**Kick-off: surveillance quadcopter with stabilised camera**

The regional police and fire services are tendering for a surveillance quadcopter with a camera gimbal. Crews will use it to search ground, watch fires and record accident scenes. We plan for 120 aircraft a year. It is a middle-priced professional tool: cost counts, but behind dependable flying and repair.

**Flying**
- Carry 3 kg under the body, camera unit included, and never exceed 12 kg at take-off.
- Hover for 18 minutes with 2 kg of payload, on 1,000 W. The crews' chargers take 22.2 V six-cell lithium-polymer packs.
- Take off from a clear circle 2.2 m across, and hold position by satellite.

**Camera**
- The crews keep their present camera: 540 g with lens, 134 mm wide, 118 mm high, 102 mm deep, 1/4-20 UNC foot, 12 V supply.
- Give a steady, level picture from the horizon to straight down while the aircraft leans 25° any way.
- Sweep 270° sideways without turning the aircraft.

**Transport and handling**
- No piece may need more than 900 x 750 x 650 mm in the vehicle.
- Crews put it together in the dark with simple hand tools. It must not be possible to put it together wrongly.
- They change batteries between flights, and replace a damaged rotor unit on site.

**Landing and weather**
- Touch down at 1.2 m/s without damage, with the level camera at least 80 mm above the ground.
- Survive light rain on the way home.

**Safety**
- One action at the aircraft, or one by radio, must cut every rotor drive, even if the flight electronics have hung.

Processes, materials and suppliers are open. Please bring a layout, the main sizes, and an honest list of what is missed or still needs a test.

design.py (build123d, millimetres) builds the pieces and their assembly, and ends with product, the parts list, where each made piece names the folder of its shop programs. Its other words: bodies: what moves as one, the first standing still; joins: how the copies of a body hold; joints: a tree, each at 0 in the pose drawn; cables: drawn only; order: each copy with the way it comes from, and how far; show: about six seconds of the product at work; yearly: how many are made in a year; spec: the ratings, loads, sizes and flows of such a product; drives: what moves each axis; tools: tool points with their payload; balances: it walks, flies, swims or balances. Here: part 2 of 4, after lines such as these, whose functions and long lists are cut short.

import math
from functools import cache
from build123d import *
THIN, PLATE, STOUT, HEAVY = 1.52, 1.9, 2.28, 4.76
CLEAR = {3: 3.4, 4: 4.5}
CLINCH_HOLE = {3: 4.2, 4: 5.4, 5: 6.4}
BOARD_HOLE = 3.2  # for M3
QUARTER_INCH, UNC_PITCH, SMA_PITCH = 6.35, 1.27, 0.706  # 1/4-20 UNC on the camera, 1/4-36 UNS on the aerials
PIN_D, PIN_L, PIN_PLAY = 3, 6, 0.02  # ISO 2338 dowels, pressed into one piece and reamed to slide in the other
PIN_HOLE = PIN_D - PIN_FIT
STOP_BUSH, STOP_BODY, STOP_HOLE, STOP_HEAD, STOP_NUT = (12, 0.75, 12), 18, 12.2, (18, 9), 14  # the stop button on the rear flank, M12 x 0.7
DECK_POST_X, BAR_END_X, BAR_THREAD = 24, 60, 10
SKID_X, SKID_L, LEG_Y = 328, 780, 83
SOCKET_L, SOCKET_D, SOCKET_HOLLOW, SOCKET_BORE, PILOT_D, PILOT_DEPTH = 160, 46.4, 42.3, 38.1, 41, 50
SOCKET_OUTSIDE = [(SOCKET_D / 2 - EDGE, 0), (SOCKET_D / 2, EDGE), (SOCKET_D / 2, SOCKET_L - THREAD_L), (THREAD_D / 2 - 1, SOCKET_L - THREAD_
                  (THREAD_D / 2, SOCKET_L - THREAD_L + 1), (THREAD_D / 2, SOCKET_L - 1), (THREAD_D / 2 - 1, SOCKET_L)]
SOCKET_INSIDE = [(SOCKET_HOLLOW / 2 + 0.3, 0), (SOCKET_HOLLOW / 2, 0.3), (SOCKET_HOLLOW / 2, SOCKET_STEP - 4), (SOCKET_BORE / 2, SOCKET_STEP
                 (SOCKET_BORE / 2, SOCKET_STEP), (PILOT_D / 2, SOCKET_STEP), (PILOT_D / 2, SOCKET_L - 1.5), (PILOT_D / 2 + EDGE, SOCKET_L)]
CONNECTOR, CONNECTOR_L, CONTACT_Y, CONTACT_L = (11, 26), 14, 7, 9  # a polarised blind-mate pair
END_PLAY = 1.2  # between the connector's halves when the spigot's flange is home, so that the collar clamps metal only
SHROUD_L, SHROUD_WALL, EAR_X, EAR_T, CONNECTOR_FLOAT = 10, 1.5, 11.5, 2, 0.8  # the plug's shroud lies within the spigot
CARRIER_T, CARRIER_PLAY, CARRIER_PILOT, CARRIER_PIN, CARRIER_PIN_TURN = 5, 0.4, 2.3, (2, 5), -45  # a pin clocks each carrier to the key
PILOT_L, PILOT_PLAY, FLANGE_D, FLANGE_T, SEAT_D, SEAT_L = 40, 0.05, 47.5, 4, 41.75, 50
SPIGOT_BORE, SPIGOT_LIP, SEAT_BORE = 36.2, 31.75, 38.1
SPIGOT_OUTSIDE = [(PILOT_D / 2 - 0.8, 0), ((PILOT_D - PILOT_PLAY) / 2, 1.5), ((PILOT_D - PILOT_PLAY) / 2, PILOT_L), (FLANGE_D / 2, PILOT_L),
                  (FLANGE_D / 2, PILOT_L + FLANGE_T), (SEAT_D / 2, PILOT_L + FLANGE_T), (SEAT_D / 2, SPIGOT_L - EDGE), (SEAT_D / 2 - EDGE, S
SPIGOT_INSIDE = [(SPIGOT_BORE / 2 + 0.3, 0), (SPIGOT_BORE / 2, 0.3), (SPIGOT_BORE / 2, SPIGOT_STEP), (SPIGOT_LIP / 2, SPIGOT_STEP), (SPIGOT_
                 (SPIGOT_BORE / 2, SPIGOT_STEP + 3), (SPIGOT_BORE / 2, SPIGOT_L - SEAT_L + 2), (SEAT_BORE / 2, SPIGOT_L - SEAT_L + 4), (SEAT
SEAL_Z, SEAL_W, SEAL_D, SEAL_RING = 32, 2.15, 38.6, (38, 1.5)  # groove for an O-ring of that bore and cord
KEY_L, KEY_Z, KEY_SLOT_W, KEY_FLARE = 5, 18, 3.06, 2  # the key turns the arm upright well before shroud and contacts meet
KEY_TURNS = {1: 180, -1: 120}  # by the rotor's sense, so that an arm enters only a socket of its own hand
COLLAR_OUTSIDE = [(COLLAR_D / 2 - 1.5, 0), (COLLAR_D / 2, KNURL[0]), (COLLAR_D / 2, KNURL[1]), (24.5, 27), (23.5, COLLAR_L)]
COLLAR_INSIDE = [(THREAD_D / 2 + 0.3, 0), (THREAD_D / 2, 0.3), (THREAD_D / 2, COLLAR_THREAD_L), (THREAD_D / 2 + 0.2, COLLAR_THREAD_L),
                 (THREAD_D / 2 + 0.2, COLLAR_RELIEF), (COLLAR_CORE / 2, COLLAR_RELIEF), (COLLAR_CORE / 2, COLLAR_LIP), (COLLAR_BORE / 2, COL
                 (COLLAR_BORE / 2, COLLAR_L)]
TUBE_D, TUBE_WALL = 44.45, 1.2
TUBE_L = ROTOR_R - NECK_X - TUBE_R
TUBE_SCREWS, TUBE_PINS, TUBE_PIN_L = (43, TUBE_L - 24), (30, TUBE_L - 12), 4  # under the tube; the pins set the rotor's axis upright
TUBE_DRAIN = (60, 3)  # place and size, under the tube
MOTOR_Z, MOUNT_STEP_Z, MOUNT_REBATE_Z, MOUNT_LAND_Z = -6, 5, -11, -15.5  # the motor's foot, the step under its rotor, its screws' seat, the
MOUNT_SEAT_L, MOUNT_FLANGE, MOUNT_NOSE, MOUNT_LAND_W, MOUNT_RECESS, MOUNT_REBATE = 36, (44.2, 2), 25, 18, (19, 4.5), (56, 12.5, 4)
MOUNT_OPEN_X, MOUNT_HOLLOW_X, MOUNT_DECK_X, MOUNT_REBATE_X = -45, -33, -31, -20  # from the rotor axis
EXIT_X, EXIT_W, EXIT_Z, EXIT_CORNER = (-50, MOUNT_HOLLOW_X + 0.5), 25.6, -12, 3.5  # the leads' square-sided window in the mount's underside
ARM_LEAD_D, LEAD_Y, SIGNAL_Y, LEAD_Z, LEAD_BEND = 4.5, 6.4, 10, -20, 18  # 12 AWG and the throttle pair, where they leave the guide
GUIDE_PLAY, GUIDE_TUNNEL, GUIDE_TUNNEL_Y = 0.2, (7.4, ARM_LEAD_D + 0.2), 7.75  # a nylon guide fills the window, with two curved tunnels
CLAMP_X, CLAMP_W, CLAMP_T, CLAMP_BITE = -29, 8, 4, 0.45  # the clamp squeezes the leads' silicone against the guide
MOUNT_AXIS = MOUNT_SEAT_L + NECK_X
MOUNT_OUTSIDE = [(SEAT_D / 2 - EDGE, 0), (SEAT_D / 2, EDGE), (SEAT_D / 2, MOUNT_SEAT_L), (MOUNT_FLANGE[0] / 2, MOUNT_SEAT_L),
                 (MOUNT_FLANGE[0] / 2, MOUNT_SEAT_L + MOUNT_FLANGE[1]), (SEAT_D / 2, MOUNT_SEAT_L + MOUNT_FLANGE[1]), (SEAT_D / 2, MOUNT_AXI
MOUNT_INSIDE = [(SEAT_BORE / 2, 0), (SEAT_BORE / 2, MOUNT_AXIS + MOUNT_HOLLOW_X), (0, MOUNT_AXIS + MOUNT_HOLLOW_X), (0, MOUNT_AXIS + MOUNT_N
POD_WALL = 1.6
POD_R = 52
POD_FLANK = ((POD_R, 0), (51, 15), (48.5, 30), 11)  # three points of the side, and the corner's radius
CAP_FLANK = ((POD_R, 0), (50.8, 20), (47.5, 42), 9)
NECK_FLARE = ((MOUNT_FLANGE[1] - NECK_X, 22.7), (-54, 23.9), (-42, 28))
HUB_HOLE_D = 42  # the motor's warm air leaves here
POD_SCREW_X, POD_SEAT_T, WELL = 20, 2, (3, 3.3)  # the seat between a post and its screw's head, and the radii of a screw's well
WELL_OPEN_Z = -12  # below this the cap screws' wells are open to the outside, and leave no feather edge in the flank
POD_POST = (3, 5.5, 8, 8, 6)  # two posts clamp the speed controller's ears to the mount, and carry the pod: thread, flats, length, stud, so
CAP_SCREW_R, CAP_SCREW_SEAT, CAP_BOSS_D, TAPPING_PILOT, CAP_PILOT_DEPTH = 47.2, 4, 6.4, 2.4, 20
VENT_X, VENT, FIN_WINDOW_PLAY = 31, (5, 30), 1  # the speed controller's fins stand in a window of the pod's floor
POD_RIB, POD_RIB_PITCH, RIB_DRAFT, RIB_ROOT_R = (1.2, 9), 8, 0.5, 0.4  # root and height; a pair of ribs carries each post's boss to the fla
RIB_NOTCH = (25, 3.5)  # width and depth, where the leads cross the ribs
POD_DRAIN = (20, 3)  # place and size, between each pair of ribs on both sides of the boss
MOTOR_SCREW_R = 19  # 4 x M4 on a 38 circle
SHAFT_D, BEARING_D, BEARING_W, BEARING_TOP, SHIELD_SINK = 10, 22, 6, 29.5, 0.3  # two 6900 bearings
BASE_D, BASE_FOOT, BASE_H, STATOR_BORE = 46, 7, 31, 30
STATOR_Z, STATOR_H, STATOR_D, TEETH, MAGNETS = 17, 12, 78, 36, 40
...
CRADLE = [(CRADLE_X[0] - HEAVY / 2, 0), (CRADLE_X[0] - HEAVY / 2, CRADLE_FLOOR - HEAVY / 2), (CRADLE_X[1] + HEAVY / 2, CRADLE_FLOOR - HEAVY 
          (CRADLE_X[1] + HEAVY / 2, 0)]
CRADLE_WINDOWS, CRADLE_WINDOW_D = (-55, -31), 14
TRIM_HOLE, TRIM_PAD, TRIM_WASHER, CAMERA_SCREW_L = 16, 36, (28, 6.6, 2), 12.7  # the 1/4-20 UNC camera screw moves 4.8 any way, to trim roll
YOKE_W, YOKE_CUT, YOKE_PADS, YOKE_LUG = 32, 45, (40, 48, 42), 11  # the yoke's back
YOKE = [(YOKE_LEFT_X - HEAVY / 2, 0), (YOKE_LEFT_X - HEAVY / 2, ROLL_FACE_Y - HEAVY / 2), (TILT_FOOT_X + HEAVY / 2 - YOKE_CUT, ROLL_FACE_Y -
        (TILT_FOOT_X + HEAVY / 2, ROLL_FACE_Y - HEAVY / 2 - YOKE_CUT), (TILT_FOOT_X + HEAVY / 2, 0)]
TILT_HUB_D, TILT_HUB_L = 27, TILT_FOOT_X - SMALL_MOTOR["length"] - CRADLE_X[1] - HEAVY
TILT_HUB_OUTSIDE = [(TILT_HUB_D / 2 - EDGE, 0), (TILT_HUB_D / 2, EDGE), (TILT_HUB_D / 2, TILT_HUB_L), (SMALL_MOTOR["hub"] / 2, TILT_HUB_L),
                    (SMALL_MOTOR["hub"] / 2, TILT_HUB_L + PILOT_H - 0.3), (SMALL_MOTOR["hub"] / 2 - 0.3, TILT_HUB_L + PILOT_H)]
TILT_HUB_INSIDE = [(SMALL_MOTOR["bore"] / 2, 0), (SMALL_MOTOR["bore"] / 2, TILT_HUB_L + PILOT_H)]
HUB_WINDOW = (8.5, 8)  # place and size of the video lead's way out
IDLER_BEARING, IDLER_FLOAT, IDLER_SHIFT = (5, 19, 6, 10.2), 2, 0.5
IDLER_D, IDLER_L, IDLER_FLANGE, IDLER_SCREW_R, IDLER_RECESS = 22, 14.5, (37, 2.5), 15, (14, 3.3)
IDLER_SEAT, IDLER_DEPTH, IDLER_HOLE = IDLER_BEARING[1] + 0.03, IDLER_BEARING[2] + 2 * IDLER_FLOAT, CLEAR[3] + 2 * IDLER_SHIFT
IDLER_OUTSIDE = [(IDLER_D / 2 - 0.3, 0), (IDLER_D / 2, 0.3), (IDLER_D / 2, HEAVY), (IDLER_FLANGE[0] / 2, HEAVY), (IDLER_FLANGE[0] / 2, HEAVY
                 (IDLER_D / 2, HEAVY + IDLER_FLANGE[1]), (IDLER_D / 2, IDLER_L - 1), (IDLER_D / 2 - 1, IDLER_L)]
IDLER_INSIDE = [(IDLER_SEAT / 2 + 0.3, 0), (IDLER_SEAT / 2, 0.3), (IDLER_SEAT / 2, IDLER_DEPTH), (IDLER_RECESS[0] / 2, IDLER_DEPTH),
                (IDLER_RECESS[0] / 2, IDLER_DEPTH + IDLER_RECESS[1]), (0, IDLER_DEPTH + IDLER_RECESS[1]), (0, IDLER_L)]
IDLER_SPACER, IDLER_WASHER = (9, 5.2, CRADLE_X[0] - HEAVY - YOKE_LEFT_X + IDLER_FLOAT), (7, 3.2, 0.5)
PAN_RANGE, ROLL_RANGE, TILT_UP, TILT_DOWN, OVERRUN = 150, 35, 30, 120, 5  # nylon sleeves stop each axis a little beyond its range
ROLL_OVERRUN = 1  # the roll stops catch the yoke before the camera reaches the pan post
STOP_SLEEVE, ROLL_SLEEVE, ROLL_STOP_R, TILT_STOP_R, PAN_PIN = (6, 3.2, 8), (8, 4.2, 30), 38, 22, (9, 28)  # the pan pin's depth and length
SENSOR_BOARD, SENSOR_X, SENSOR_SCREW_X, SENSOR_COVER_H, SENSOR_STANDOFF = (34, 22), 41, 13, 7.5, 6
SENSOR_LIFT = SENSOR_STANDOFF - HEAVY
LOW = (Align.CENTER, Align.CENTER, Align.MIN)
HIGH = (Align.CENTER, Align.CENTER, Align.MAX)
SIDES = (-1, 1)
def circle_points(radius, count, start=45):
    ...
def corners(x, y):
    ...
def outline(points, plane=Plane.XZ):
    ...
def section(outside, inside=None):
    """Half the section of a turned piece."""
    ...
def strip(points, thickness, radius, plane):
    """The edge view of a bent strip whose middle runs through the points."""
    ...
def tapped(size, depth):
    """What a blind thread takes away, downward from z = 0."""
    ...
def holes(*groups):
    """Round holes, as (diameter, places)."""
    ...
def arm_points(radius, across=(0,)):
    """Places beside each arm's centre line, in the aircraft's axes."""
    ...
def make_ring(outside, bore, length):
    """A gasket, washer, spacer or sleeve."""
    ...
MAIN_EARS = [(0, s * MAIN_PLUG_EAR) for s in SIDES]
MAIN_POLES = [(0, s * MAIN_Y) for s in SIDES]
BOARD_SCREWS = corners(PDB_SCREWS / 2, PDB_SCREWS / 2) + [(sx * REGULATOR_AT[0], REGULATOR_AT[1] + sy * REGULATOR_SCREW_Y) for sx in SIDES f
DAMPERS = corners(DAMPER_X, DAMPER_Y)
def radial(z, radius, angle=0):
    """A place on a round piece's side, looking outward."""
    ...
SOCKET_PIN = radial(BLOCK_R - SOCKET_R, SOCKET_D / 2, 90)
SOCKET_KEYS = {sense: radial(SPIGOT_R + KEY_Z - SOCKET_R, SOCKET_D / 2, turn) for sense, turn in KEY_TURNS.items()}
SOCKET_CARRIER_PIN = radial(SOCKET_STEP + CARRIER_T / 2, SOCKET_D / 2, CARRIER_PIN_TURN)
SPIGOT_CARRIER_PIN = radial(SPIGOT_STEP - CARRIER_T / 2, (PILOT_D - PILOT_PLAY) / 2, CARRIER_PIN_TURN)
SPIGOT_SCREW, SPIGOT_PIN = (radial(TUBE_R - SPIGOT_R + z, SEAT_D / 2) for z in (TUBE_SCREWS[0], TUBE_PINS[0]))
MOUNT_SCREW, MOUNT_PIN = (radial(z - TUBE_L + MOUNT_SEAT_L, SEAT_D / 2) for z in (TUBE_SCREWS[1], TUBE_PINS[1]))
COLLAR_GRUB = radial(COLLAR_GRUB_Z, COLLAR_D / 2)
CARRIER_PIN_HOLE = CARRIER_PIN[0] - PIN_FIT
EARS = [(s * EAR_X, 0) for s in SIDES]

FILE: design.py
@cache
def arm_socket(sense):
    with BuildPart() as socket:
        revolve(section(SOCKET_OUTSIDE, SOCKET_INSIDE), Axis.Z)
        for place, d in ((SOCKET_PIN, PIN_D + PIN_PLAY), (SOCKET_KEYS[sense], PIN_HOLE), (SOCKET_CARRIER_PIN, CARRIER_PIN_HOLE)):
            with Locations(place):
                Hole(d / 2, 5)
    return socket.part


def make_arm_socket():
    return arm_socket(1)


def make_arm_socket_cw():
    return arm_socket(-1)


def key_slot():
    """Seen from outside, with x along the arm from the spigot's end; its flared mouth runs out past that end."""
    run_out = 3 * KEY_FLARE
    with BuildSketch() as slot:
        Polygon(*[(x, s * (KEY_SLOT_W / 2 + KEY_FLARE - x)) for x, s in ((KEY_FLARE, -1), (KEY_FLARE, 1), (-run_out, 1), (-run_out, -1))], align=None)
        fillet(slot.vertices().group_by(Axis.X)[0], KEY_SLOT_W / 2)
        SlotCenterPoint((KEY_Z / 2, 0), (KEY_Z + 1, 0), KEY_SLOT_W)
    return slot.sketch


def key_plane(sense):
    outward = Vector(1, 0, 0).rotate(Axis.Z, KEY_TURNS[sense])
    return Plane(outward * PILOT_D / 2, x_dir=(0, 0, 1), z_dir=outward)


@cache
def arm_spigot(sense):
    with BuildPart() as spigot:
        revolve(section(SPIGOT_OUTSIDE, SPIGOT_INSIDE), Axis.Z)
        with Locations((0, 0, SEAL_Z)):
            add(make_ring(FLANGE_D, SEAL_D, SEAL_W), mode=Mode.SUBTRACT)
        extrude(key_plane(sense) * key_slot(), amount=-KEY_L, mode=Mode.SUBTRACT)
        for place, d in ((SPIGOT_SCREW, 3), (SPIGOT_PIN, PIN_HOLE), (SPIGOT_CARRIER_PIN, CARRIER_PIN_HOLE)):
            with Locations(place):
                Hole(d / 2, 5)
    return spigot.part


def make_arm_spigot():
    return arm_spigot(1)


def make_arm_spigot_cw():
    return arm_spigot(-1)


@cache
def make_lock_collar():
    with BuildPart() as collar:
        revolve(section(COLLAR_OUTSIDE, COLLAR_INSIDE), Axis.Z)
        with Locations(COLLAR_GRUB):
            Hole(1.5, 5)
    return collar.part


@cache
def make_arm_tube():
    with BuildPart() as tube:
        add(make_ring(TUBE_D, TUBE_D - 2 * TUBE_WALL, TUBE_L))
        for places, d in ((TUBE_SCREWS, CLEAR[3]), (TUBE_PINS, PIN_D + PIN_PLAY), (TUBE_DRAIN[:1], TUBE_DRAIN[1])):
            with Locations(*[radial(z, TUBE_D / 2) for z in places]):
                Hole(d / 2, 5)
    return tube.part


def carrier_pin(bore):
    return radial(CARRIER_T / 2, (bore - CARRIER_PLAY) / 2, CARRIER_PIN_TURN)


def carrier_face(bore):
    with BuildSketch() as face:
        Circle((bore - CARRIER_PLAY) / 2)
        SlotOverall(CONNECTOR[1] + 2 * CONNECTOR_FLOAT, CONNECTOR[0] + 2 * CONNECTOR_FLOAT, rotation=90, mode=Mode.SUBTRACT)
        add(holes((CARRIER_PILOT, EARS)), mode=Mode.SUBTRACT)
    return face.sketch


@cache
def make_carrier(bore):
    """Lies on a shoulder in a bore; one half of the arm connector is screwed to it."""
    with BuildPart() as carrier:
        extrude(carrier_face(bore), amount=CARRIER_T)
        with Locations(carrier_pin(bore)):
            Hole(CARRIER_PIN[0] / 2 + 0.05, CARRIER_PIN[1] - 1)
    return carrier.part


def make_socket_carrier():
    return make_carrier(PILOT_D)


def make_plug_carrier():
    return make_carrier(SPIGOT_BORE)


def keyed_outline(size, grow=0):
    """Round at one end and square at the other, so that a connector mates one way only."""
    width, length = (side + 2 * grow for side in size)
    with BuildSketch() as nose:
        SlotOverall(length, width, rotation=90)
        RectangleRounded(width, length / 2, 1 + max(grow, 0), align=(Align.CENTER, Align.MIN))
    return nose.sketch


def connector_nose(grow=0):
    return keyed_outline(CONNECTOR, grow)


def connector_flange():
    with BuildSketch() as flange:
        add(connector_nose(SHROUD_WALL))
        SlotCenterToCenter(2 * EAR_X, 7)
        add(holes((3.1, EARS)), mode=Mode.SUBTRACT)
    return flange.sketch


def contacts(play=0):
    return holes((4 + play, [(0, s * CONTACT_Y) for s in SIDES]), (1.2 + play, [(s * 2, 0) for s in SIDES]))


RECEPTACLE_Z = CARRIER_T + PILOT_L - PILOT_DEPTH  # its flange's seat, from the spigot's end


@cache
def make_arm_plug():
    """The shroud's mouth lies on z = 0, level with the spigot's end."""
    with BuildPart() as plug:
        extrude(connector_nose(SHROUD_WALL), amount=SHROUD_L)
        extrude(connector_nose(0.1), amount=SHROUD_L, mode=Mode.SUBTRACT)
        extrude(Plane.XY.offset(SHROUD_L) * connector_flange(), amount=EAR_T)
        with BuildSketch(Plane.XY.offset(SHROUD_L + EAR_T)):
            SlotOverall(CONNECTOR[1], CONNECTOR[0], rotation=90)
        extrude(amount=CONNECTOR_L)
        extrude(Plane.XY.offset(SHROUD_L) * contacts(), amount=-CONTACT_L)
    return plug.part


@cache
def make_arm_receptacle():
    """It floats in its flange, and its chamfered nose finds the plug's shroud."""
    with BuildPart() as receptacle:
        extrude(Plane.XY.offset(RECEPTACLE_Z) * connector_nose(), amount=SHROUD_L - END_PLAY - RECEPTACLE_Z)
        chamfer(receptacle.faces().sort_by(Axis.Z)[-1].edges(), CONNECTOR_FLOAT)
        extrude(Plane.XY.offset(RECEPTACLE_Z) * connector_flange(), amount=EAR_T)
        with BuildSketch(Plane.XY.offset(RECEPTACLE_Z)):
            SlotOverall(CONNECTOR[1], CONNECTOR[0], rotation=90)
        extrude(amount=-CONNECTOR_L)
        extrude(Plane.XY.offset(SHROUD_L - END_PLAY) * contacts(0.05), amount=-CONTACT_L - 0.5, mode=Mode.SUBTRACT)
    return receptacle.part


MOTOR_SCREWS = circle_points(MOTOR_SCREW_R, 4)
POD_SCREWS = [(s * POD_SCREW_X, 0) for s in SIDES]
MOUNT_TOP = Plane((0, 0, MOUNT_AXIS), x_dir=(0, 0, 1), z_dir=(-1, 0, 0))  # the pod's axes, on the mount


def mount_shelf(start):
    """A cut right across the mount, from start to past its nose."""
    with BuildSketch() as shelf:
        with Locations((start, 0)):
            RectangleRounded(MOUNT_NOSE + 8 - start, SEAT_D + 16, 7, align=(Align.MIN, Align.CENTER))
    return shelf.sketch


def mount_rebates():
    with BuildSketch() as rebates:
        with Locations(*[(MOUNT_REBATE_X, s * (MOUNT_LAND_W + MOUNT_REBATE[1]) / 2) for s in SIDES]):
            RectangleRounded(*MOUNT_REBATE, align=(Align.MIN, Align.CENTER))
    return rebates.sketch


def lead_exit(play=0):
    with BuildSketch() as window:
        with Locations((sum(EXIT_X) / 2, 0)):
            RectangleRounded(EXIT_X[1] - EXIT_X[0] - 2 * play, EXIT_W - 2 * play, EXIT_CORNER - play)
    return window.sketch


CLAMP_SCREW = (CLAMP_X, 0)


@cache
def make_motor_mount():
    """One piece of metal from the tube to the motor's foot; the leads leave its hollow by a window in its underside."""
    with BuildPart() as mount:
        revolve(section(MOUNT_OUTSIDE, MOUNT_INSIDE), Axis.Z)
        for cut, height, side in ((mount_shelf(MOUNT_OPEN_X), MOUNT_STEP_Z, 1), (mount_shelf(MOUNT_DECK_X), MOTOR_Z, 1),
                                  (mount_shelf(MOUNT_OPEN_X), MOUNT_LAND_Z, -1), (mount_rebates(), MOUNT_REBATE_Z, -1), (lead_exit(), EXIT_Z, -1)):
            extrude(MOUNT_TOP.offset(height) * cut, amount=side * SEAT_D, mode=Mode.SUBTRACT)
        extrude(MOUNT_TOP.offset(MOTOR_Z) * holes((MOUNT_RECESS[0], [(0, 0)])), amount=-MOUNT_RECESS[1], mode=Mode.SUBTRACT)
        extrude(MOUNT_TOP.offset(MOTOR_Z) * holes((CLEAR[4], MOTOR_SCREWS), (3, [*POD_SCREWS, CLAMP_SCREW])), amount=-SEAT_D, mode=Mode.SUBTRACT)
        for place, d in ((MOUNT_SCREW, 3), (MOUNT_PIN, PIN_HOLE)):
            with Locations(place):
                Hole(d / 2, 5)
    return mount.part


def lead_tunnels(z):
    """Across the arm, at the clamp's screw."""
    with BuildSketch(Plane.YZ.offset(CLAMP_X)) as tunnels:
        with Locations(*[(s * GUIDE_TUNNEL_Y, z) for s in SIDES]):
            SlotOverall(*GUIDE_TUNNEL)
    return tunnels.sketch


@cache
def make_lead_guide():
    """Lines the mount's window, and turns the leads from its hollow to the speed controller; drawn in the pod's axes."""
    with BuildPart() as guide:
        with BuildSketch(Plane.XY.offset(LEAD_Z)):
            with Locations((EXIT_X[0] + GUIDE_PLAY, 0)):
                RectangleRounded(CLAMP_X + CLAMP_W / 2 - EXIT_X[0] - GUIDE_PLAY, EXIT_W - 2 * GUIDE_PLAY, EXIT_CORNER - GUIDE_PLAY, align=(Align.MIN, Align.CENTER))
        extrude(amount=MOUNT_LAND_Z - LEAD_Z)
        extrude(Plane.XY.offset(MOUNT_LAND_Z) * lead_exit(GUIDE_PLAY), amount=EXIT_Z - GUIDE_PLAY - MOUNT_LAND_Z)
        revolve(lead_tunnels(LEAD_Z).faces(), Axis((CLAMP_X, 0, LEAD_Z + LEAD_BEND), (0, 1, 0)), mode=Mode.SUBTRACT)
        with Locations(CLAMP_SCREW):
            Hole(CLEAR[3] / 2, SEAT_D)
    return guide.part


@cache
def make_lead_clamp():
    with BuildPart() as clamp:
        with BuildSketch(Plane.XY.offset(LEAD_Z)):
            with Locations(CLAMP_SCREW):
                RectangleRounded(CLAMP_W, EXIT_W - 2 * GUIDE_PLAY, 1)
                Circle(CLEAR[3] / 2, mode=Mode.SUBTRACT)
        extrude(amount=-CLAMP_T)
        extrude(lead_tunnels(LEAD_Z + GUIDE_TUNNEL[1] - ARM_LEAD_D + CLAMP_BITE), amount=CLAMP_W, both=True, mode=Mode.SUBTRACT)
    return clamp.part


# ================================================================ motor pod; the arm comes from -x
@cache
def pod_skin(flank, side, inset=0):
    *arc, corner = flank
    points = [(r - inset, side * (z - inset * (z == arc[-1][1]))) for r, z in arc]
    with BuildPart() as skin:
        with BuildSketch(Plane.XZ) as profile:
            with BuildLine():
                ThreePointArc(*points)
                Polyline(points[-1], (0, points[-1][1]), (0, 0), points[0])
            make_face()
            fillet(profile.vertices().sort_by_distance((*points[-1], 0))[0], corner - inset)
        revolve(axis=Axis.Z)
    return skin.part


@cache
def neck_flare(side, inset=0):
    arc = [(x, r - inset) for x, r in NECK_FLARE]
    if inset:
        arc[-1] = (arc[-1][0] + inset, arc[-1][1] + inset / 2)
    with BuildPart() as flare:
        with BuildSketch():
            with BuildLine():
                ThreePointArc(*arc)
                Polyline(arc[-1], (arc[-1][0], 0), (arc[0][0], 0), arc[0])
            make_face()
        revolve(axis=Axis.X, revolution_arc=180 * side)
    return flare.part


@cache
def pod_body(flank, side, inset=0):
    """The pod (side -1) or its cap (side 1), solid; with an inset, the room in it."""
    with BuildPart() as body:
        add([pod_skin(flank, side, inset), neck_flare(side, inset)])
    return body.part


CAP_SCREWS = circle_points(CAP_SCREW_R, 3, 0)
POD_DEPTH, CAP_HEIGHT = POD_FLANK[2][1], CAP_FLANK[2][1]
POD_SEAT_Z = MOUNT_LAND_Z - ESC_EAR[1] - POD_POST[2]
POD_SCREW_Z = POD_SEAT_Z - POD_SEAT_T
WELLS = [(x, y, -CAP_SCREW_SEAT, 0) for x, y in CAP_SCREWS] + [(x, y, POD_SCREW_Z, POD_SEAT_Z) for x, y in POD_SCREWS]  # place, the screw's seat, the boss's top


@cache
def pod_openings():
    """Vents, drains, the fins' window and the screws' wells, all open from below."""
    with BuildPart() as cutters:
        with BuildSketch(Plane.XY.offset(-POD_DEPTH - 1)):
            RectangleRounded(ESC[1] + 2 * FIN_WINDOW_PLAY, ESC[0] + 2 * FIN_WINDOW_PLAY, 2 + FIN_WINDOW_PLAY)
            with Locations(*[(s * VENT_X, 0) for s in SIDES]):
                SlotOverall(VENT[1], VENT[0], rotation=90)
            with GridLocations(2 * POD_SCREW_X, 2 * POD_DRAIN[0], 2, 2):
                Circle(POD_DRAIN[1] / 2)
        extrude(amount=POD_WALL + 1)
        with BuildSketch(Plane.XY.offset(WELL_OPEN_Z)):
            with PolarLocations(POD_R, len(CAP_SCREWS)):
                SlotCenterToCenter(2 * (POD_R - CAP_SCREW_R), 2 * WELL[1])
        extrude(amount=-POD_DEPTH, taper=-1)
        for x, y, seat, top in WELLS:
            with Locations((x, y, seat)):
                Cone(WELL[1], WELL[0], POD_DEPTH + seat + 1, align=HIGH)
                Cylinder(CLEAR[3] / 2 - 0.1, top - seat, align=LOW)
    return cutters.part


def pod_ribs():
    """Across the floor, on both sides of each post."""
    floor = POD_WALL - POD_DEPTH
    with BuildPart() as ribs:
        with BuildSketch(Plane.XY.offset(floor)):
            with Locations(*POD_SCREWS):
                with GridLocations(POD_RIB_PITCH, 0, 2, 1):
                    Rectangle(POD_RIB[0], 2 * POD_R)
        extrude(amount=POD_RIB[1], taper=RIB_DRAFT)
        with BuildSketch(Plane.YZ):
            with Locations((0, floor + POD_RIB[1])):
                Trapezoid(RIB_NOTCH[0] + 2 * RIB_NOTCH[1], RIB_NOTCH[1], 45, rotation=180, align=(Align.CENTER, Align.MIN))
        extrude(amount=-POD_R, mode=Mode.SUBTRACT)
        add(pod_skin(POD_FLANK, -1, POD_WALL / 2), mode=Mode.INTERSECT)
    return ribs.part


@cache
def make_pod():
    with BuildPart() as bosses:
        for x, y, _, top in WELLS:
            with Locations((x, y, top)):
                Cone(WELL[1] + POD_WALL, WELL[0] + POD_WALL, POD_DEPTH + top, align=HIGH)
        add(pod_skin(POD_FLANK, -1, POD_WALL / 2), mode=Mode.INTERSECT)
    with BuildPart() as pod:
        add(pod_body(POD_FLANK, -1))
        add(pod_body(POD_FLANK, -1, POD_WALL), mode=Mode.SUBTRACT)
        add(pod_ribs())
        fillet(pod.edges(Select.NEW), RIB_ROOT_R)
        add(bosses.part)
        add(pod_openings(), mode=Mode.SUBTRACT)
    return pod.part


@cache
def make_pod_cap():
    with BuildPart() as bosses:
        with Locations(*CAP_SCREWS):
            Cone(CAP_BOSS_D / 2, CAP_BOSS_D / 2 + 0.4, CAP_HEIGHT, align=LOW)
        add(pod_skin(CAP_FLANK, 1, POD_WALL / 2), mode=Mode.INTERSECT)
    with BuildPart() as cap:
        add(pod_body(CAP_FLANK, 1))
        add(pod_body(CAP_FLANK, 1, POD_WALL), mode=Mode.SUBTRACT)
        add(bosses.part)
        Hole(HUB_HOLE_D / 2)
        with Locations(*CAP_SCREWS):
            Cone(TAPPING_PILOT / 2 + 0.05, TAPPING_PILOT / 2 - 0.15, CAP_PILOT_DEPTH, align=LOW, mode=Mode.SUBTRACT)
    return cap.part

# ================================================================ rotor motor and propeller
@cache
def make_motor_base():
    with BuildPart() as base:
        revolve(section(BASE_OUTSIDE, BASE_INSIDE), Axis.Z)
        extrude(holes((4, MOTOR_SCREWS)), amount=BASE_FOOT, mode=Mode.SUBTRACT)
    return base.part


@cache
def make_bearing_spacer():
    """Its collar keeps it in line until the shaft is in."""
    with BuildPart() as spacer:
        revolve(section(SPACER_OUTSIDE), Axis.Z)
        Hole(SLEEVE[1] / 2)
    return spacer.part


def make_bell_sleeve():
    return make_ring(*SLEEVE)


def bell_window():
    with BuildSketch() as window:
        Polygon((0, 0), *[tuple(Vector(BELL_D, 0).rotate(Axis.Z, s * 180 / BELL_WINDOWS))[:2] for s in SIDES], align=None)
        offset(amount=-SPOKE_W / 2, kind=Kind.INTERSECTION)
        Circle(WINDOW_R[1], mode=Mode.INTERSECT)
        Circle(WINDOW_R[0], mode=Mode.SUBTRACT)
        fillet(window.vertices(), WINDOW_CORNER)
    return window.sketch


PROP_SCREWS = {sense: circle_points(PROP_SCREW_R[0], 2) + circle_points(PROP_SCREW_R[1], 2, 45 + turn) for sense, turn in PROP_TURNS.items()}
BELL_GRUB = radial(GRUB_Z - BELL_Z, BOSS_D / 2)


@cache
def rotor_bell(sense):
    with BuildPart() as bell:
        revolve(section(BELL_OUTSIDE, BELL_INSIDE), Axis.Z)
        with BuildSketch():
            with PolarLocations(0, BELL_WINDOWS):
                add(bell_window())
        extrude(amount=BELL_H, mode=Mode.SUBTRACT)
        with Locations(*[(x, y, BELL_H) for x, y in PROP_SCREWS[sense]]):
            add(tapped(3, PROP_THREAD), mode=Mode.SUBTRACT)
        with Locations(BELL_GRUB):
            Cylinder(2, BOSS_D / 2, align=HIGH, mode=Mode.SUBTRACT)
    return bell.part


def make_bell():
    return rotor_bell(1)


def make_bell_cw():
    return rotor_bell(-1)


@cache
def make_motor_shaft():
    with BuildPart() as shaft:
        revolve(section(SHAFT_OUTSIDE), Axis.Z)
        Hole(SHAFT_BORE / 2)
        with Locations((0, 0, SHAFT_TAIL - CLIP_T)):
            add(make_ring(SHAFT_HEAD_D, *CLIP_GROOVE), mode=Mode.SUBTRACT)
        with Locations((SHAFT_D - FLAT_DEPTH, 0, SHAFT_TAIL + GRUB_Z)):
            Box(SHAFT_D, SHAFT_D, FLAT_L, mode=Mode.SUBTRACT)
    return shaft.part


@cache
def make_stator():
    with BuildPart() as stator:
        with BuildSketch():
            Circle(STATOR_D / 2 - 11)
            with PolarLocations(STATOR_D / 2 - 6, TEETH):
                Rectangle(12, 2.2)
            with PolarLocations(STATOR_D / 2 - 0.6, TEETH):
                Rectangle(1, 5)
            Circle(STATOR_D / 2, mode=Mode.INTERSECT)
            add(holes((STATOR_BORE, [(0, 0)]), (7, circle_points(21.5, 12))), mode=Mode.SUBTRACT)
        extrude(amount=STATOR_H)
        with PolarLocations(STATOR_D / 2 - 10.5, TEETH):
            with BuildSketch(Plane.YZ * Pos(0, STATOR_H / 2), mode=Mode.PRIVATE) as coil:
                SlotOverall(STATOR_H + 6, 4.6, rotation=90)
            add(Solid.extrude(coil.sketch.face(), (8.5, 0, 0)))
    return stator.part


@cache
def make_magnet_ring():
    with BuildPart() as ring:
        add(make_ring(BELL_D, RIM_D, MAGNET_RING_H))
        with BuildSketch(Plane.XY.offset(1)):
            with PolarLocations(STATOR_D / 2 + 0.5, MAGNETS):
                Rectangle(2, 5, align=(Align.MIN, Align.CENTER))
        extrude(amount=STATOR_H)
    return ring.part


def blade_row(radius):
    """The blade's edges and thickness at a radius, on smooth curves through its table."""
    k = max(i for i in range(len(BLADE) - 1) if BLADE[i][0] <= max(radius, BLADE[0][0]))
    before, a, b, after = BLADE[max(k - 1, 0)], BLADE[k], BLADE[k + 1], BLADE[min(k + 2, len(BLADE) - 1)]
    span = b[0] - a[0]
    t = (radius - a[0]) / span
    return [(1 + 2 * t) * (1 - t) ** 2 * a[i] + t * t * (3 - 2 * t) * b[i]
            + span * t * (1 - t) * ((1 - t) * (b[i] - before[i]) / (b[0] - before[0]) - t * (after[i] - a[i]) / (after[0] - a[0])) for i in range(6)]


def mean_line(row, part, hand):
    """A point of the cambered line, part of the way from the leading to the trailing edge."""
    radius, lead_y, lead_z, trail_y, trail_z, _ = row
    return Vector(radius, hand * (lead_y + part * (trail_y - lead_y)), lead_z + part * (trail_z - lead_z) + 4 * CAMBER * (lead_y - trail_y) * part * (1 - part))


def aerofoil(row, hand):
    points = []
    for k in range(-6, 7):
        part = (k / 6) ** 2
        half = 1.3 * (row[5] - TRAILING_EDGE / 3) * (k / 6) * (1 - part) + TRAILING_EDGE / 2 * k / 6
        points.append(mean_line(row, part, hand) + Vector(0, 0, half))
    return Face(Wire([Edge.make_spline(points, parameters=list(range(len(points)))), Edge.make_line(points[-1], points[0])]))


BLADE_SPREAD = [math.cos(math.radians(27 + 153 * k / BLADE_STATIONS)) for k in range(BLADE_STATIONS + 1)]  # sections lie closer at root and tip
BLADE_ROWS = [blade_row(BLADE[0][0] + (BLADE[-1][0] - BLADE[0][0]) * (BLADE_SPREAD[0] - c) / (BLADE_SPREAD[0] + 1)) for c in BLADE_SPREAD]


@cache
def propeller(hand):
    """Two blades; hand 1 turns anticlockwise from above. The hub's middle is the origin."""
    with BuildPart() as blade:
        loft([aerofoil(row, hand) for row in BLADE_ROWS])
    with BuildPart() as prop:
        Cylinder(BOSS_D / 2, HUB_H)
        with PolarLocations(0, 2):
            add(blade.part)
        extrude(holes((SHAFT_HEAD_D + 0.1, [(0, 0)]), (CLEAR[3], PROP_SCREWS[hand])), amount=HUB_H, both=True, mode=Mode.SUBTRACT)
    return prop.part


def make_propeller_ccw():
    return propeller(1)


def make_propeller_cw():
    return propeller(-1)


@cache
def prop_clamp(hand):
    with BuildPart() as clamp:
        with BuildSketch():
            Circle(BOSS_D / 2)
            add(holes((CLEAR[3], PROP_SCREWS[hand])), mode=Mode.SUBTRACT)
        extrude(amount=STOUT)
    return clamp.part


def make_prop_clamp():
    return prop_clamp(1)


def make_prop_clamp_cw():
    return prop_clamp(-1)


# ================================================================ gimbal
def stop_angle(reach, radius):
    """How far round from an arm's centre line a sleeve stands when it touches the arm."""
    return math.degrees(math.asin(reach / radius))


def on_circle(radius, *angles):
    return [circle_points(radius, 1, angle)[0] for angle in angles]


HOUSING_SCREWS = circle_points(HOUSING_SCREW_R, 4)
PAN_STOPS = on_circle(HOUSING_SCREW_R, *[s * (PAN_RANGE + OVERRUN + stop_angle((PIN_D + STOP_SLEEVE[0]) / 2, HOUSING_SCREW_R)) - 90 for s in SIDES])
ROLL_STOPS = on_circle(ROLL_STOP_R, *[s * (90 - ROLL_RANGE - ROLL_OVERRUN - stop_angle((YOKE_W + ROLL_SLEEVE[0]) / 2, ROLL_STOP_R)) - 90 for s in SIDES])
TILT_STOPS = on_circle(TILT_STOP_R, *[s * (tilt + OVERRUN + stop_angle((CRADLE_W + STOP_SLEEVE[0]) / 2, TILT_STOP_R)) - 90
                                      for s, tilt in zip(SIDES, (TILT_UP, TILT_DOWN))])


@cache
def make_isolator_plate():
    with BuildPart() as plate:
        with BuildSketch() as face:
            Circle(ISOLATOR_D / 2)
            for s in SIDES:
                SlotCenterPoint((0, 0), (DAMPER_X, s * DAMPER_Y), ISOLATOR_ARM)
            add(holes((ISOLATOR_PAD, DAMPERS)))
            fillet([v for v in face.vertices() if abs(Vector(v).length - ISOLATOR_D / 2) < 0.01 and abs(v.Y) > 1], 15)
            add(holes((HOUSING_BORE, [(0, 0)]), (BUSH_NECK, DAMPERS), (CLEAR[3], HOUSING_SCREWS + PAN_STOPS)), mode=Mode.SUBTRACT)
        extrude(amount=STOUT)
    return plate.part


@cache
def make_damper():
    free = DAMPER_H + DAMPER_SQUEEZE
    with BuildPart() as damper:
        with BuildSketch(Plane.XZ):
            with BuildLine():
                ThreePointArc((DAMPER_D / 2 - 2, 0), (DAMPER_D / 2, free / 2), (DAMPER_D / 2 - 2, free))
                Polyline((DAMPER_D / 2 - 2, free), (POST_D / 2, free), (POST_D / 2, 0), (DAMPER_D / 2 - 2, 0))
            make_face()
        revolve(axis=Axis.Z)
    return damper.part


@cache
def make_damper_bush():
    free = BUSH_H + DAMPER_SQUEEZE
    with BuildPart() as bush:
        Cone(DAMPER_D / 2 - 0.5, DAMPER_D / 2, free, align=LOW)
        Cylinder(BUSH_NECK / 2, free + STOUT, align=LOW)
        Hole(POST_D / 2)
    return bush.part


@cache
def make_damper_post():
    with BuildPart() as post:
        revolve(section(POST_OUTSIDE, POST_INSIDE), Axis.Z)
    return post.part


def foot_screws(motor):
    return circle_points(motor["foot_r"], 4)


def face_screws(motor):
    return circle_points(motor["face_r"], 4)


PAN_LEAD_Z = HOUSING_DEPTH - BIG_MOTOR["foot"] / 2


def lead_slot():
    """Seen from outside; it runs out past the cup's mouth."""
    with BuildSketch() as slot:
        SlotCenterToCenter(2 * PAN_LEAD_Z, LEAD_SLOT_W, rotation=90)
    return slot.sketch


@cache
def make_pan_housing():
    with BuildPart() as housing:
        revolve(section(HOUSING_OUTSIDE, HOUSING_INSIDE), Axis.Z)
        extrude(holes((3, HOUSING_SCREWS + PAN_STOPS), (CLEAR[3], foot_screws(BIG_MOTOR))), amount=HOUSING_DEPTH + HOUSING_TOP, mode=Mode.SUBTRACT)
        extrude(Plane.YZ * lead_slot(), amount=HOUSING_FLANGE[0], mode=Mode.SUBTRACT)
    return housing.part


POST_SCREWS = [radial(z, BARREL_D / 2, -90) for z in HANGER_SCREWS]
POST_PIN = radial(PAN_POST_L - PAN_FLANGE[1] / 2, PAN_FLANGE[0] / 2, -90)


@cache
def make_pan_post():
    with BuildPart() as post:
        revolve(section(PAN_POST_OUTSIDE), Axis.Z)
        with Locations((0, 0, PAN_POST_L + PILOT_H)):
            Hole(BIG_MOTOR["bore"] / 2, PAN_BORE_DEPTH)
        with Locations(*[(x, y, PAN_POST_L) for x, y in face_screws(BIG_MOTOR)]):
            Hole(CLEAR[3] / 2, PAN_FLANGE[1])
        with BuildSketch(Plane.XZ.offset(-HANGER_ROOT)):
            SlotCenterToCenter(2 * HANGER_ROOT_H, HANGER_SEAT, rotation=90)
        extrude(amount=-BARREL_D, mode=Mode.SUBTRACT)
        with BuildSketch(Plane.XZ):
            with Locations((0, CABLE_WINDOW[0])):
                SlotOverall(*CABLE_WINDOW[1:], rotation=90)
        extrude(amount=-BARREL_D, mode=Mode.SUBTRACT)
        with Locations(*POST_SCREWS):
            CounterBoreHole(CLEAR[4] / 2, POST_SCREW_WELL[0] / 2, POST_SCREW_WELL[1], BARREL_D)
        with Locations(POST_PIN):
            Hole(PIN_HOLE / 2, PAN_PIN[0] + 1)
    return post.part


def hanger_face():
    with BuildSketch() as face:
        Polygon(*HANGER[::-1], align=None)
        fillet([v for v in face.vertices() if v.X > HANGER_ROOT + 1 and v.Y > STRUT_END - ROLL_DROP + 1], HANGER_BLEND)
    return face.sketch


HANGER_THREADS = [Plane((HANGER_ROOT, z, HANGER_T / 2), z_dir=(-1, 0, 0)) for z in HANGER_SCREWS]
STRUT_THREADS = [Plane((STRUT_Y, z - ROLL_DROP, HANGER_T / 2), z_dir=(-1, 0, 0)) for z in STRUT_SCREWS]


@cache
def make_hanger():
    with BuildPart() as hanger:
        extrude(hanger_face(), amount=HANGER_T, dir=(0, 0, 1))
        with Locations(*HANGER_THREADS):
            add(tapped(4, HANGER_THREAD), mode=Mode.SUBTRACT)
        with Locations(*STRUT_THREADS):
            Hole(2, STRUT_W)
    return hanger.part


GIMBAL_BOARD_HOLES = corners(GIMBAL_BOARD_SCREWS / 2, GIMBAL_BOARD_SCREWS / 2)
COVER_SCREWS = corners(*COVER_SCREW)


@cache
def make_roll_plate():
    with BuildPart() as plate:
        with BuildSketch():
            with Locations((0, ROLL_PLATE_BOTTOM)):
                RectangleRounded(ROLL_PLATE_W, ROLL_PLATE_TOP - ROLL_PLATE_BOTTOM, ROLL_PLATE_CORNER, align=(Align.CENTER, Align.MIN))
            add(holes((BIG_MOTOR["bore"] + 2 * BUSH_WALL, [(0, 0)]), (CLEAR[3], foot_screws(BIG_MOTOR)), (CLINCH_HOLE[3], GIMBAL_BOARD_HOLES),
                      (CLEAR[4], [(0, z) for z in STRUT_SCREWS]), (3, COVER_SCREWS), (4, ROLL_STOPS)), mode=Mode.SUBTRACT)
        extrude(amount=HEAVY)
    return plate.part


def board_cover(width, length, height, notches):
    """A lid over a board; its rim stands on z = 0, with notches for the cables toward +y and -y."""
    with BuildPart() as cover:
        with BuildSketch():
            RectangleRounded(width + 2 * COVER_WALL + 1, length + 2 * COVER_WALL + 1, COVER_CORNER)
        extrude(amount=height)
        fillet(cover.faces().sort_by(Axis.Z)[-1].edges(), COVER_WALL)
        with BuildSketch():
            RectangleRounded(width + 1, length + 1, COVER_CORNER - COVER_WALL)
        extrude(amount=height - COVER_WALL, mode=Mode.SUBTRACT)
        for side, notch in zip((1, -1), notches):
            with Locations((0, side * length / 2, 0)):
                Box(notch, 4 * COVER_WALL, height - COVER_WALL, align=LOW, mode=Mode.SUBTRACT)
    return cover.part


@cache
def make_controller_cover():
    """It goes on last, over the plugged leads, by screws of its own."""
    with BuildPart() as cover:
        with BuildSketch():
            with Locations(*[(s * COVER_SCREW[0], 0) for s in SIDES]):
                SlotCenterToCenter(2 * COVER_SCREW[1], EAR[0], rotation=90)
            Rectangle(GIMBAL_BOARD[0], GIMBAL_BOARD[1] + 2 * COVER_WALL, mode=Mode.SUBTRACT)
            add(holes((CLEAR[3], COVER_SCREWS)), mode=Mode.SUBTRACT)
        extrude(amount=EAR[1])
        add(board_cover(*GIMBAL_BOARD, COVER_H, COVER_NOTCHES))
    return cover.part


SENSOR_SCREWS = [(s * SENSOR_SCREW_X, 0) for s in SIDES]


@cache
def make_sensor_cover():
    """Its bosses clamp the board."""
    with BuildPart() as cover:
        add(board_cover(*SENSOR_BOARD, SENSOR_COVER_H, [SENSOR_NOTCH]))
        with Locations(*[(x, y, SENSOR_LIFT + BOARD_T) for x, y in SENSOR_SCREWS]):
            Cylinder(COVER_BOSS_D / 2, SENSOR_COVER_H - SENSOR_LIFT - BOARD_T - COVER_WALL, align=LOW)
            Hole(CLEAR[3] / 2)
    return cover.part


IDLER_SCREWS = circle_points(IDLER_SCREW_R, 3, 0)
IDLER_BORE = IDLER_D + 2 * IDLER_SHIFT
YOKE_HOLES = [((IDLER_BORE, [(0, 0)]), (3, IDLER_SCREWS)),
              ((BIG_MOTOR["bore"] + 2 * BUSH_WALL, [(0, 0)]), (CLEAR[3], face_screws(BIG_MOTOR))),
              ((SMALL_MOTOR["bore"] + 2 * BUSH_WALL, [(0, 0)]), (CLEAR[3], foot_screws(SMALL_MOTOR)))]
YOKE_SEATS = [Plane((*YOKE[0], 0), (0, 1, 0), (1, 0, 0)), Plane((0, YOKE[1][1], 0), (1, 0, 0), (0, -1, 0)), Plane((*YOKE[-1], 0), (0, -1, 0), (-1, 0, 0))]


def stop_lugs():
    with BuildSketch() as lugs:
        for stop in TILT_STOPS:
            SlotCenterPoint(Vector(stop) * 0.8, stop, YOKE_LUG)
    return lugs.sketch


@cache
def make_yoke():
    with BuildPart() as yoke:
        extrude(strip(YOKE, HEAVY, BEND_R, Plane.XY), amount=YOKE_W / 2, both=True)
        extrude(YOKE_SEATS[0] * stop_lugs(), amount=HEAVY / 2, both=True)
        for seat, pad, pattern in zip(YOKE_SEATS, YOKE_PADS, YOKE_HOLES):
            with Locations(seat):
                Cylinder(pad / 2, HEAVY)
            extrude(seat * holes(*pattern), amount=HEAVY, both=True, mode=Mode.SUBTRACT)
        extrude(YOKE_SEATS[0] * holes((3, TILT_STOPS)), amount=HEAVY, both=True, mode=Mode.SUBTRACT)
    return yoke.part


TRIPOD = (LENS_X, TRIPOD_Y)
CRADLE_HOLES = [((CLINCH_HOLE[5], [(0, 0)]),), ((SMALL_MOTOR["bore"] + 2 * BUSH_WALL, [(0, 0)]), (CLEAR[3], face_screws(SMALL_MOTOR)))]


def cradle_floor_holes():
    return holes((TRIM_HOLE, [TRIPOD]), (CRADLE_WINDOW_D, [(x, 0) for x in CRADLE_WINDOWS]))


@cache
def make_cradle():
    with BuildPart() as cradle:
        extrude(strip(CRADLE, HEAVY, BEND_R, Plane.XZ), amount=CRADLE_W / 2, both=True)
        for (x, _), pattern in zip((CRADLE[0], CRADLE[-1]), CRADLE_HOLES):
            with Locations(Plane.YZ.offset(x)):
                Cylinder(CRADLE_W / 2, HEAVY)
            extrude(Plane.YZ.offset(x) * holes(*pattern), amount=HEAVY, both=True, mode=Mode.SUBTRACT)
        with Locations((*TRIPOD, CRADLE_FLOOR)):
            Cylinder(TRIM_PAD / 2, HEAVY, align=HIGH)
        with BuildSketch(Plane.XY.offset(CRADLE_FLOOR)):
            add(cradle_floor_holes())
            add(holes((CLINCH_HOLE[3], [(SENSOR_X + x, y) for x, y in SENSOR_SCREWS])))
        extrude(amount=-HEAVY, mode=Mode.SUBTRACT)
    return cradle.part


HUB_EXIT = radial(HUB_WINDOW[0], TILT_HUB_D / 2, 180)


@cache
def make_tilt_hub():
    with BuildPart() as hub:
        revolve(section(TILT_HUB_OUTSIDE, TILT_HUB_INSIDE), Axis.Z)
        extrude(holes((CLEAR[3], face_screws(SMALL_MOTOR))), amount=TILT_HUB_L, mode=Mode.SUBTRACT)
        with Locations(HUB_EXIT):
            Hole(HUB_WINDOW[1] / 2, TILT_HUB_D / 2)
    return hub.part


@cache
def make_idler_housing():
    with BuildPart() as housing:
        revolve(section(IDLER_OUTSIDE, IDLER_INSIDE), Axis.Z)
        extrude(holes((IDLER_HOLE, IDLER_SCREWS)), amount=IDLER_L, mode=Mode.SUBTRACT)
    return housing.part


def make_idler_spacer():
    return make_ring(*IDLER_SPACER)


# ================================================================ boards
FEED_PADS = arm_points(FEED_R, [s * ARM_PAIR["pole"] for s in SIDES])
MAIN_PADS = [(MAIN_X, s * MAIN_PAIR["pole"]) for s in SIDES]


@cache
def make_distribution_board():
    with BuildPart() as board:
        with BuildSketch():
            Circle(PDB_D / 2)
            add(holes((BOARD_HOLE, BOARD_SCREWS[:4]), (MAIN_DRILL, MAIN_PADS), (FEED_DRILL, FEED_PADS)), mode=Mode.SUBTRACT)
        extrude(amount=BOARD_T)
    return board.part


def small_board(size, screws):
    with BuildPart() as board:
        with BuildSketch():
            RectangleRounded(*size, 2)
            add(holes((BOARD_HOLE, screws)), mode=Mode.SUBTRACT)
        extrude(amount=BOARD_T)
    return board.part


REGULATOR_SCREWS = [(0, s * REGULATOR_SCREW_Y) for s in SIDES]


@cache
def make_regulator():
    return small_board(REGULATOR, REGULATOR_SCREWS)


@cache
def make_sensor_board():
    return small_board(SENSOR_BOARD, SENSOR_SCREWS)


# ================================================================ bought units
def gimbal_stator(motor):
    """The motor's foot stands on z = 0; its hollow hub carries the rotor."""
    with BuildPart() as stator:
        Cylinder(motor["d"] / 2, motor["foot"], align=LOW)
        chamfer(stator.edges().sort_by(Axis.Z)[0], 1)
        Cylinder(motor["hub"] / 2, motor["length"] - PILOT_H - 0.5, align=LOW)
        Hole(motor["bore"] / 2)
        extrude(holes((3, foot_screws(motor))), amount=MOTOR_THREAD, mode=Mode.SUBTRACT)
    return stator.part


def gimbal_rotor(motor):
    with BuildPart() as rotor:
        with Locations((0, 0, motor["length"])):
            Cylinder(motor["d"] / 2, motor["length"] - motor["foot"] - 0.5, align=HIGH)
        chamfer(rotor.edges().sort_by(Axis.Z)[-1], 1.5)
        Hole(motor["hub"] / 2 + 0.03, motor["length"])
        extrude(Plane.XY.offset(motor["length"]) * holes((3, face_screws(motor))), amount=-MOTOR_THREAD, mode=Mode.SUBTRACT)
    return rotor.part


@cache
def make_case(size, corner=2):
    with BuildPart() as case:
        with BuildSketch():
            RectangleRounded(size[0], size[1], corner)
        extrude(amount=size[2])
        if size[2] > 3 * corner:
            chamfer(case.faces().sort_by(Axis.Z)[-1].edges(), corner / 2)
    return case.part


def ears(reach, width=EAR[0], thickness=EAR[1]):
    """A unit's foot, with a hole for M3 at each end of y."""
    with BuildPart() as foot:
        with BuildSketch():
            SlotCenterToCenter(2 * reach, width, rotation=90)
            add(holes((CLEAR[3], [(0, s * reach) for s in SIDES])), mode=Mode.SUBTRACT)
        extrude(amount=thickness)
    return foot.part


@cache
def make_radio():
    with BuildPart() as radio:
        add(ears(RADIO_EAR))
        add(make_case(RADIO))
        with Locations((0, 0, RADIO[2])):
            with GridLocations(4, 0, 6, 1):
                Box(2, RADIO[1], 6, mode=Mode.SUBTRACT)
    return radio.part


@cache
def make_speed_controller():
    with BuildPart() as esc:
        add(ears(POD_SCREW_X, *ESC_EAR))
        add(make_case(ESC))
        with Locations((0, 0, ESC[2])):
            with GridLocations(0, 3.5, 1, 6):
                Box(ESC[0], 2, 8, mode=Mode.SUBTRACT)
    return esc.part


CONTROLLER_SOCKETS = [tuple(place.position)[:2] for place in GridLocations(*CONTROLLER_GRID)]


@cache
def make_flight_controller():
    with BuildPart() as unit:
        add(make_case(CONTROLLER, 4))
        with Locations(*[(x, y, CONTROLLER[2]) for x, y in CONTROLLER_SOCKETS]):
            Box(*CONTROLLER_SOCKET, align=LOW)
    return unit.part


@cache
def make_main_switch():
    with BuildPart() as switch:
        add(ears(SWITCH_EAR))
        add(make_case(MAIN_SWITCH))
        with Locations((MAIN_SWITCH[0] / 2, 0, EAR[1])):
            with GridLocations(0, 5, 1, 7):
                Box(MAIN_SWITCH[0] / 2, 3, MAIN_SWITCH[2], align=LOW, mode=Mode.SUBTRACT)
    return switch.part


def poles(pair, play=0):
    return holes((pair["pin"] + play, [(0, s * pair["pole"]) for s in SIDES]))


def power_socket(pair):
    """Stands on z = 0, with its pins through the board; the barb for the plug's latch faces +x."""
    face, top = pair["size"][0] / 2, pair["height"]
    with BuildPart() as socket:
        extrude(keyed_outline(pair["size"]), amount=top)
        extrude(Plane.XY.offset(top) * keyed_outline(pair["size"], -PAIR_WALL), amount=-PAIR_DEPTH, mode=Mode.SUBTRACT)
        extrude(poles(pair), amount=top - PAIR_WALL)
        extrude(poles(pair), amount=-BOARD_T - TERMINAL_PROUD)
        extrude(outline([(face, top - LATCH_DROP), (face + LATCH_BARB, top - LATCH_DROP), (face + LATCH_BARB, top - LATCH_DROP + 1), (face, top - 1)]),
                amount=LATCH_W / 2, both=True)
    return socket.part


def power_plug(pair):
    """Its grip stands on the socket's rim, z = 0; a thumb on the latch's upper end frees it."""
    face, hook = pair["size"][0] / 2, -LATCH_DROP - 0.1
    inner, outer = face + LATCH_BARB + 0.1, face + LATCH_BARB + 0.1 + LATCH_T
    latch = [(face, 5), (inner, 5), (inner, hook), (face + 0.1, hook), (face + 0.1, hook - 0.5), (inner, hook - 1.5), (outer, hook - 1.5), (outer, 6.5),
             (outer + 1, PAIR_GRIP + 2), (inner + 1, PAIR_GRIP + 2), (inner, 6.5), (face, 6.5)]
    with BuildPart() as plug:
        extrude(keyed_outline(pair["size"], -PAIR_WALL - 0.1), amount=0.5 - PAIR_DEPTH)
        chamfer(plug.faces().sort_by(Axis.Z)[0].edges(), 0.3)
        extrude(poles(pair, 0.05), amount=-PAIR_DEPTH, mode=Mode.SUBTRACT)
        extrude(keyed_outline(pair["size"]), amount=PAIR_GRIP)
        extrude(outline(latch), amount=LATCH_W / 2, both=True)
    return plug.part


@cache
def make_compass():
    with BuildPart() as compass:
        add(ears(COMPASS_EAR))
        add(make_case(COMPASS))
    return compass.part


@cache
def make_gps():
    with BuildPart() as gps:
        Cylinder(GPS_D / 2, GPS_H, align=LOW)
        fillet(gps.edges().sort_by(Axis.Z)[-1], 6)
        extrude(holes((3, circle_points(GPS_POST_R, 3, 0))), amount=8, mode=Mode.SUBTRACT)
    return gps.part


@cache
def make_post(size):
    """A male-female hexagon standoff; its socket opens at z = 0."""
    d, flats, length, stud, socket = size
    with BuildPart() as post:
        with BuildSketch():
            RegularPolygon(flats / 2, 6, major_radius=False)
        extrude(amount=length)
        Cylinder(d / 2, length + stud, align=LOW)
        Cylinder(d / 2, socket, align=LOW, mode=Mode.SUBTRACT)
    return post.part


@cache
def make_battery_pad():
    """Its holes take the heads of the screws in the deck's posts."""
    with BuildPart() as pad:
        add(make_case(BATTERY_PAD))
        with Locations(*[(s * DECK_POST_X, LEG_Y - BATTERY_PAD_Y) for s in SIDES]):
            Hole(PAD_HOLE / 2)
    return pad.part


def make_battery_tray():
    return make_case(BATTERY_TRAY)


@cache
def make_battery():
    with BuildPart() as battery:
        Box(*BATTERY, align=LOW)
        fillet(battery.edges(), 4)
    return battery.part


@cache
def make_strap():
    drop = BATTERY_TRAY[2] + BATTERY_PAD_T + THIN
    with BuildPart() as strap:
        with BuildSketch(Plane.XZ):
            with Locations((0, (BATTERY[2] - drop) / 2)):
                loop = Rectangle(BATTERY[0] + 2 * STRAP_T, BATTERY[2] + drop + 2 * STRAP_T, mode=Mode.PRIVATE)
                room = Rectangle(BATTERY[0], BATTERY[2] + drop, mode=Mode.PRIVATE)
            add(loop.face().fillet_2d(4 + STRAP_T, loop.vertices().group_by(Axis.Y)[-1]))
            add(room.face().fillet_2d(4, room.vertices().group_by(Axis.Y)[-1]), mode=Mode.SUBTRACT)
        extrude(amount=STRAP_W / 2, both=True)
    return strap.part

@cache
def make_main_socket():
    """Its ears lie under the deck, so that the deck lifts off and leaves the main leads in place; its pins stand inside a keyed shroud."""
    top = MAIN_PLUG[2] / 2
    with BuildPart() as socket:
        with BuildSketch():
            SlotCenterToCenter(2 * MAIN_PLUG_EAR, MAIN_PLUG[0] - 2, rotation=90)
            add(holes((3, MAIN_EARS)), mode=Mode.SUBTRACT)
        extrude(amount=-MAIN_EAR_T)
        with BuildSketch():
            RectangleRounded(*MAIN_PLUG[:2], 2)
        extrude(amount=top, both=True)
        extrude(keyed_outline(MAIN_PLUG[:2], -PAIR_WALL), amount=top, mode=Mode.SUBTRACT)
        extrude(holes((MAIN_PIN, MAIN_POLES)), amount=top - PAIR_WALL)
    return socket.part


@cache
def make_main_plug():
    """The battery's half is always live, so its contacts are sockets, sunk in a keyed nose."""
    nose = MAIN_PLUG[2] / 2 - 0.5
    with BuildPart() as plug:
        extrude(keyed_outline(MAIN_PLUG[:2], -PAIR_WALL - 0.1), amount=-nose)
        chamfer(plug.faces().sort_by(Axis.Z)[0].edges(), 0.3)
        extrude(holes((MAIN_PIN, MAIN_POLES)), amount=-nose, mode=Mode.SUBTRACT)
        add(make_case(MAIN_PLUG))
    return plug.part


@cache
def make_aerial(length, d):
    """Hangs from z = 0 on an SMA bulkhead jack, 1/4-36 UNS."""
    with BuildPart() as aerial:
        Cylinder(4.5, 14, align=HIGH)
        with Locations((0, 0, -14)):
            Cylinder(d / 2, length - 14, align=HIGH)
        fillet(aerial.edges().sort_by(Axis.Z)[0], min(d / 2 - 0.3, 4))
        Cylinder(QUARTER_INCH / 2, JACK_L - PLATE - AERIAL_DROP, align=HIGH, mode=Mode.SUBTRACT)
    return aerial.part


@cache
def make_sma_jack():
    with BuildPart() as jack:
        with BuildSketch():
            RegularPolygon(4, 6, major_radius=False)
        extrude(amount=2)
        Cylinder(2, 7, align=LOW)
        Cylinder(QUARTER_INCH / 2, JACK_L, align=HIGH)
    return jack.part


@cache
def make_panel_nut(flats, bore, height=PANEL_NUT_T, side=-1):
    with BuildPart() as nut:
        with BuildSketch():
            RegularPolygon(flats / 2, 6, major_radius=False)
            Circle(bore / 2, mode=Mode.SUBTRACT)
        extrude(amount=side * height)
    return nut.part


@cache
def make_button():
    """Its body stands on z = 0, inside the panel; bush and plunger point down."""
    with BuildPart() as button:
        Cylinder(BUTTON_BODY[0] / 2, BUTTON_BODY[1], align=LOW)
        Cylinder(BUTTON_BUSH[0] / 2, BUTTON_BUSH[2], align=HIGH)
        Cylinder(2, BUTTON_BUSH[2] + 4, align=HIGH)
    return button.part


@cache
def make_stop_button():
    """Its head stands on z = 0, outside the shell."""
    with BuildPart() as button:
        with Locations((0, 0, STOP_HEAD[1])):
            Cylinder(STOP_HEAD[0] / 2, STOP_HEAD[1] / 2, align=HIGH)
        fillet(button.edges().sort_by(Axis.Z)[-1], 3)
        Cylinder(STOP_NUT / 2, STOP_HEAD[1] / 2, align=LOW)
        Cylinder(STOP_BUSH[0] / 2, STOP_BUSH[2], align=HIGH)
        Cylinder(STOP_BUSH[0] / 2 - 1, STOP_BODY, align=HIGH)
    return button.part


@cache
def make_link_socket():
    """Its flange stands on z = 0, inside the belly plate."""
    with BuildPart() as socket:
        Cylinder(LINK_BACK[0] / 2, LINK_BACK[1], align=LOW)
        Cylinder(LINK_BUSH[0] / 2, LINK_BUSH[2], align=HIGH)
    return socket.part


@cache
def make_link_plug():
    """Hangs from z = 0 by its coupling ring; its leads leave toward +y."""
    with BuildPart() as plug:
        Cylinder(LINK_PLUG[0] / 2, LINK_PLUG[1], align=HIGH)
        fillet(plug.edges().sort_by(Axis.Z)[0], 3)
        Cylinder(LINK_BUSH[0] / 2, LINK_BUSH[2] - PLATE - LINK_DROP, align=HIGH, mode=Mode.SUBTRACT)
    return plug.part


@cache
def make_grommet(hole, sheet):
    with BuildPart() as grommet:
        with Locations((0, 0, -GROMMET_LIP)):
            add(make_ring(hole + 2.5, hole - 4, sheet + 2 * GROMMET_LIP))
        add(make_ring(2 * hole, hole, sheet), mode=Mode.SUBTRACT)
    return grommet.part


@cache
def make_cable_bush(bore, length=HEAVY):
    """Lines a hole in the gimbal; its flange lies on z = 0."""
    with BuildPart() as bush:
        Cylinder(bore / 2 + 2 * BUSH_WALL, BUSH_WALL, align=LOW)
        Cylinder(bore / 2 + BUSH_WALL - BUSH_PLAY / 2, length, align=HIGH)
        Hole(bore / 2)
    return bush.part


@cache
def make_gimbal_controller():
    with BuildPart() as unit:
        add(small_board(GIMBAL_BOARD, GIMBAL_BOARD_HOLES))
        Hole(GIMBAL_BOARD_BORE / 2)
        with Locations((0, 0, BOARD_T)):
            with Locations((-16, 10)):
                Box(10, 10, 1.6, align=LOW)
            with Locations((-20, -12), (-11, -14), (14, -13)):
                Box(7, 10, 1.2, align=LOW)
            with Locations(*GIMBAL_SOCKETS.values()):
                Box(GIMBAL_SOCKET[0], *GIMBAL_SOCKET, align=LOW)
    return unit.part


CAMERA_SOCKET = Pos(CAMERA_X[1], sum(CAMERA_Y) / 2, CAMERA_SOCKET_Z) * Rot(0, 90, 0)
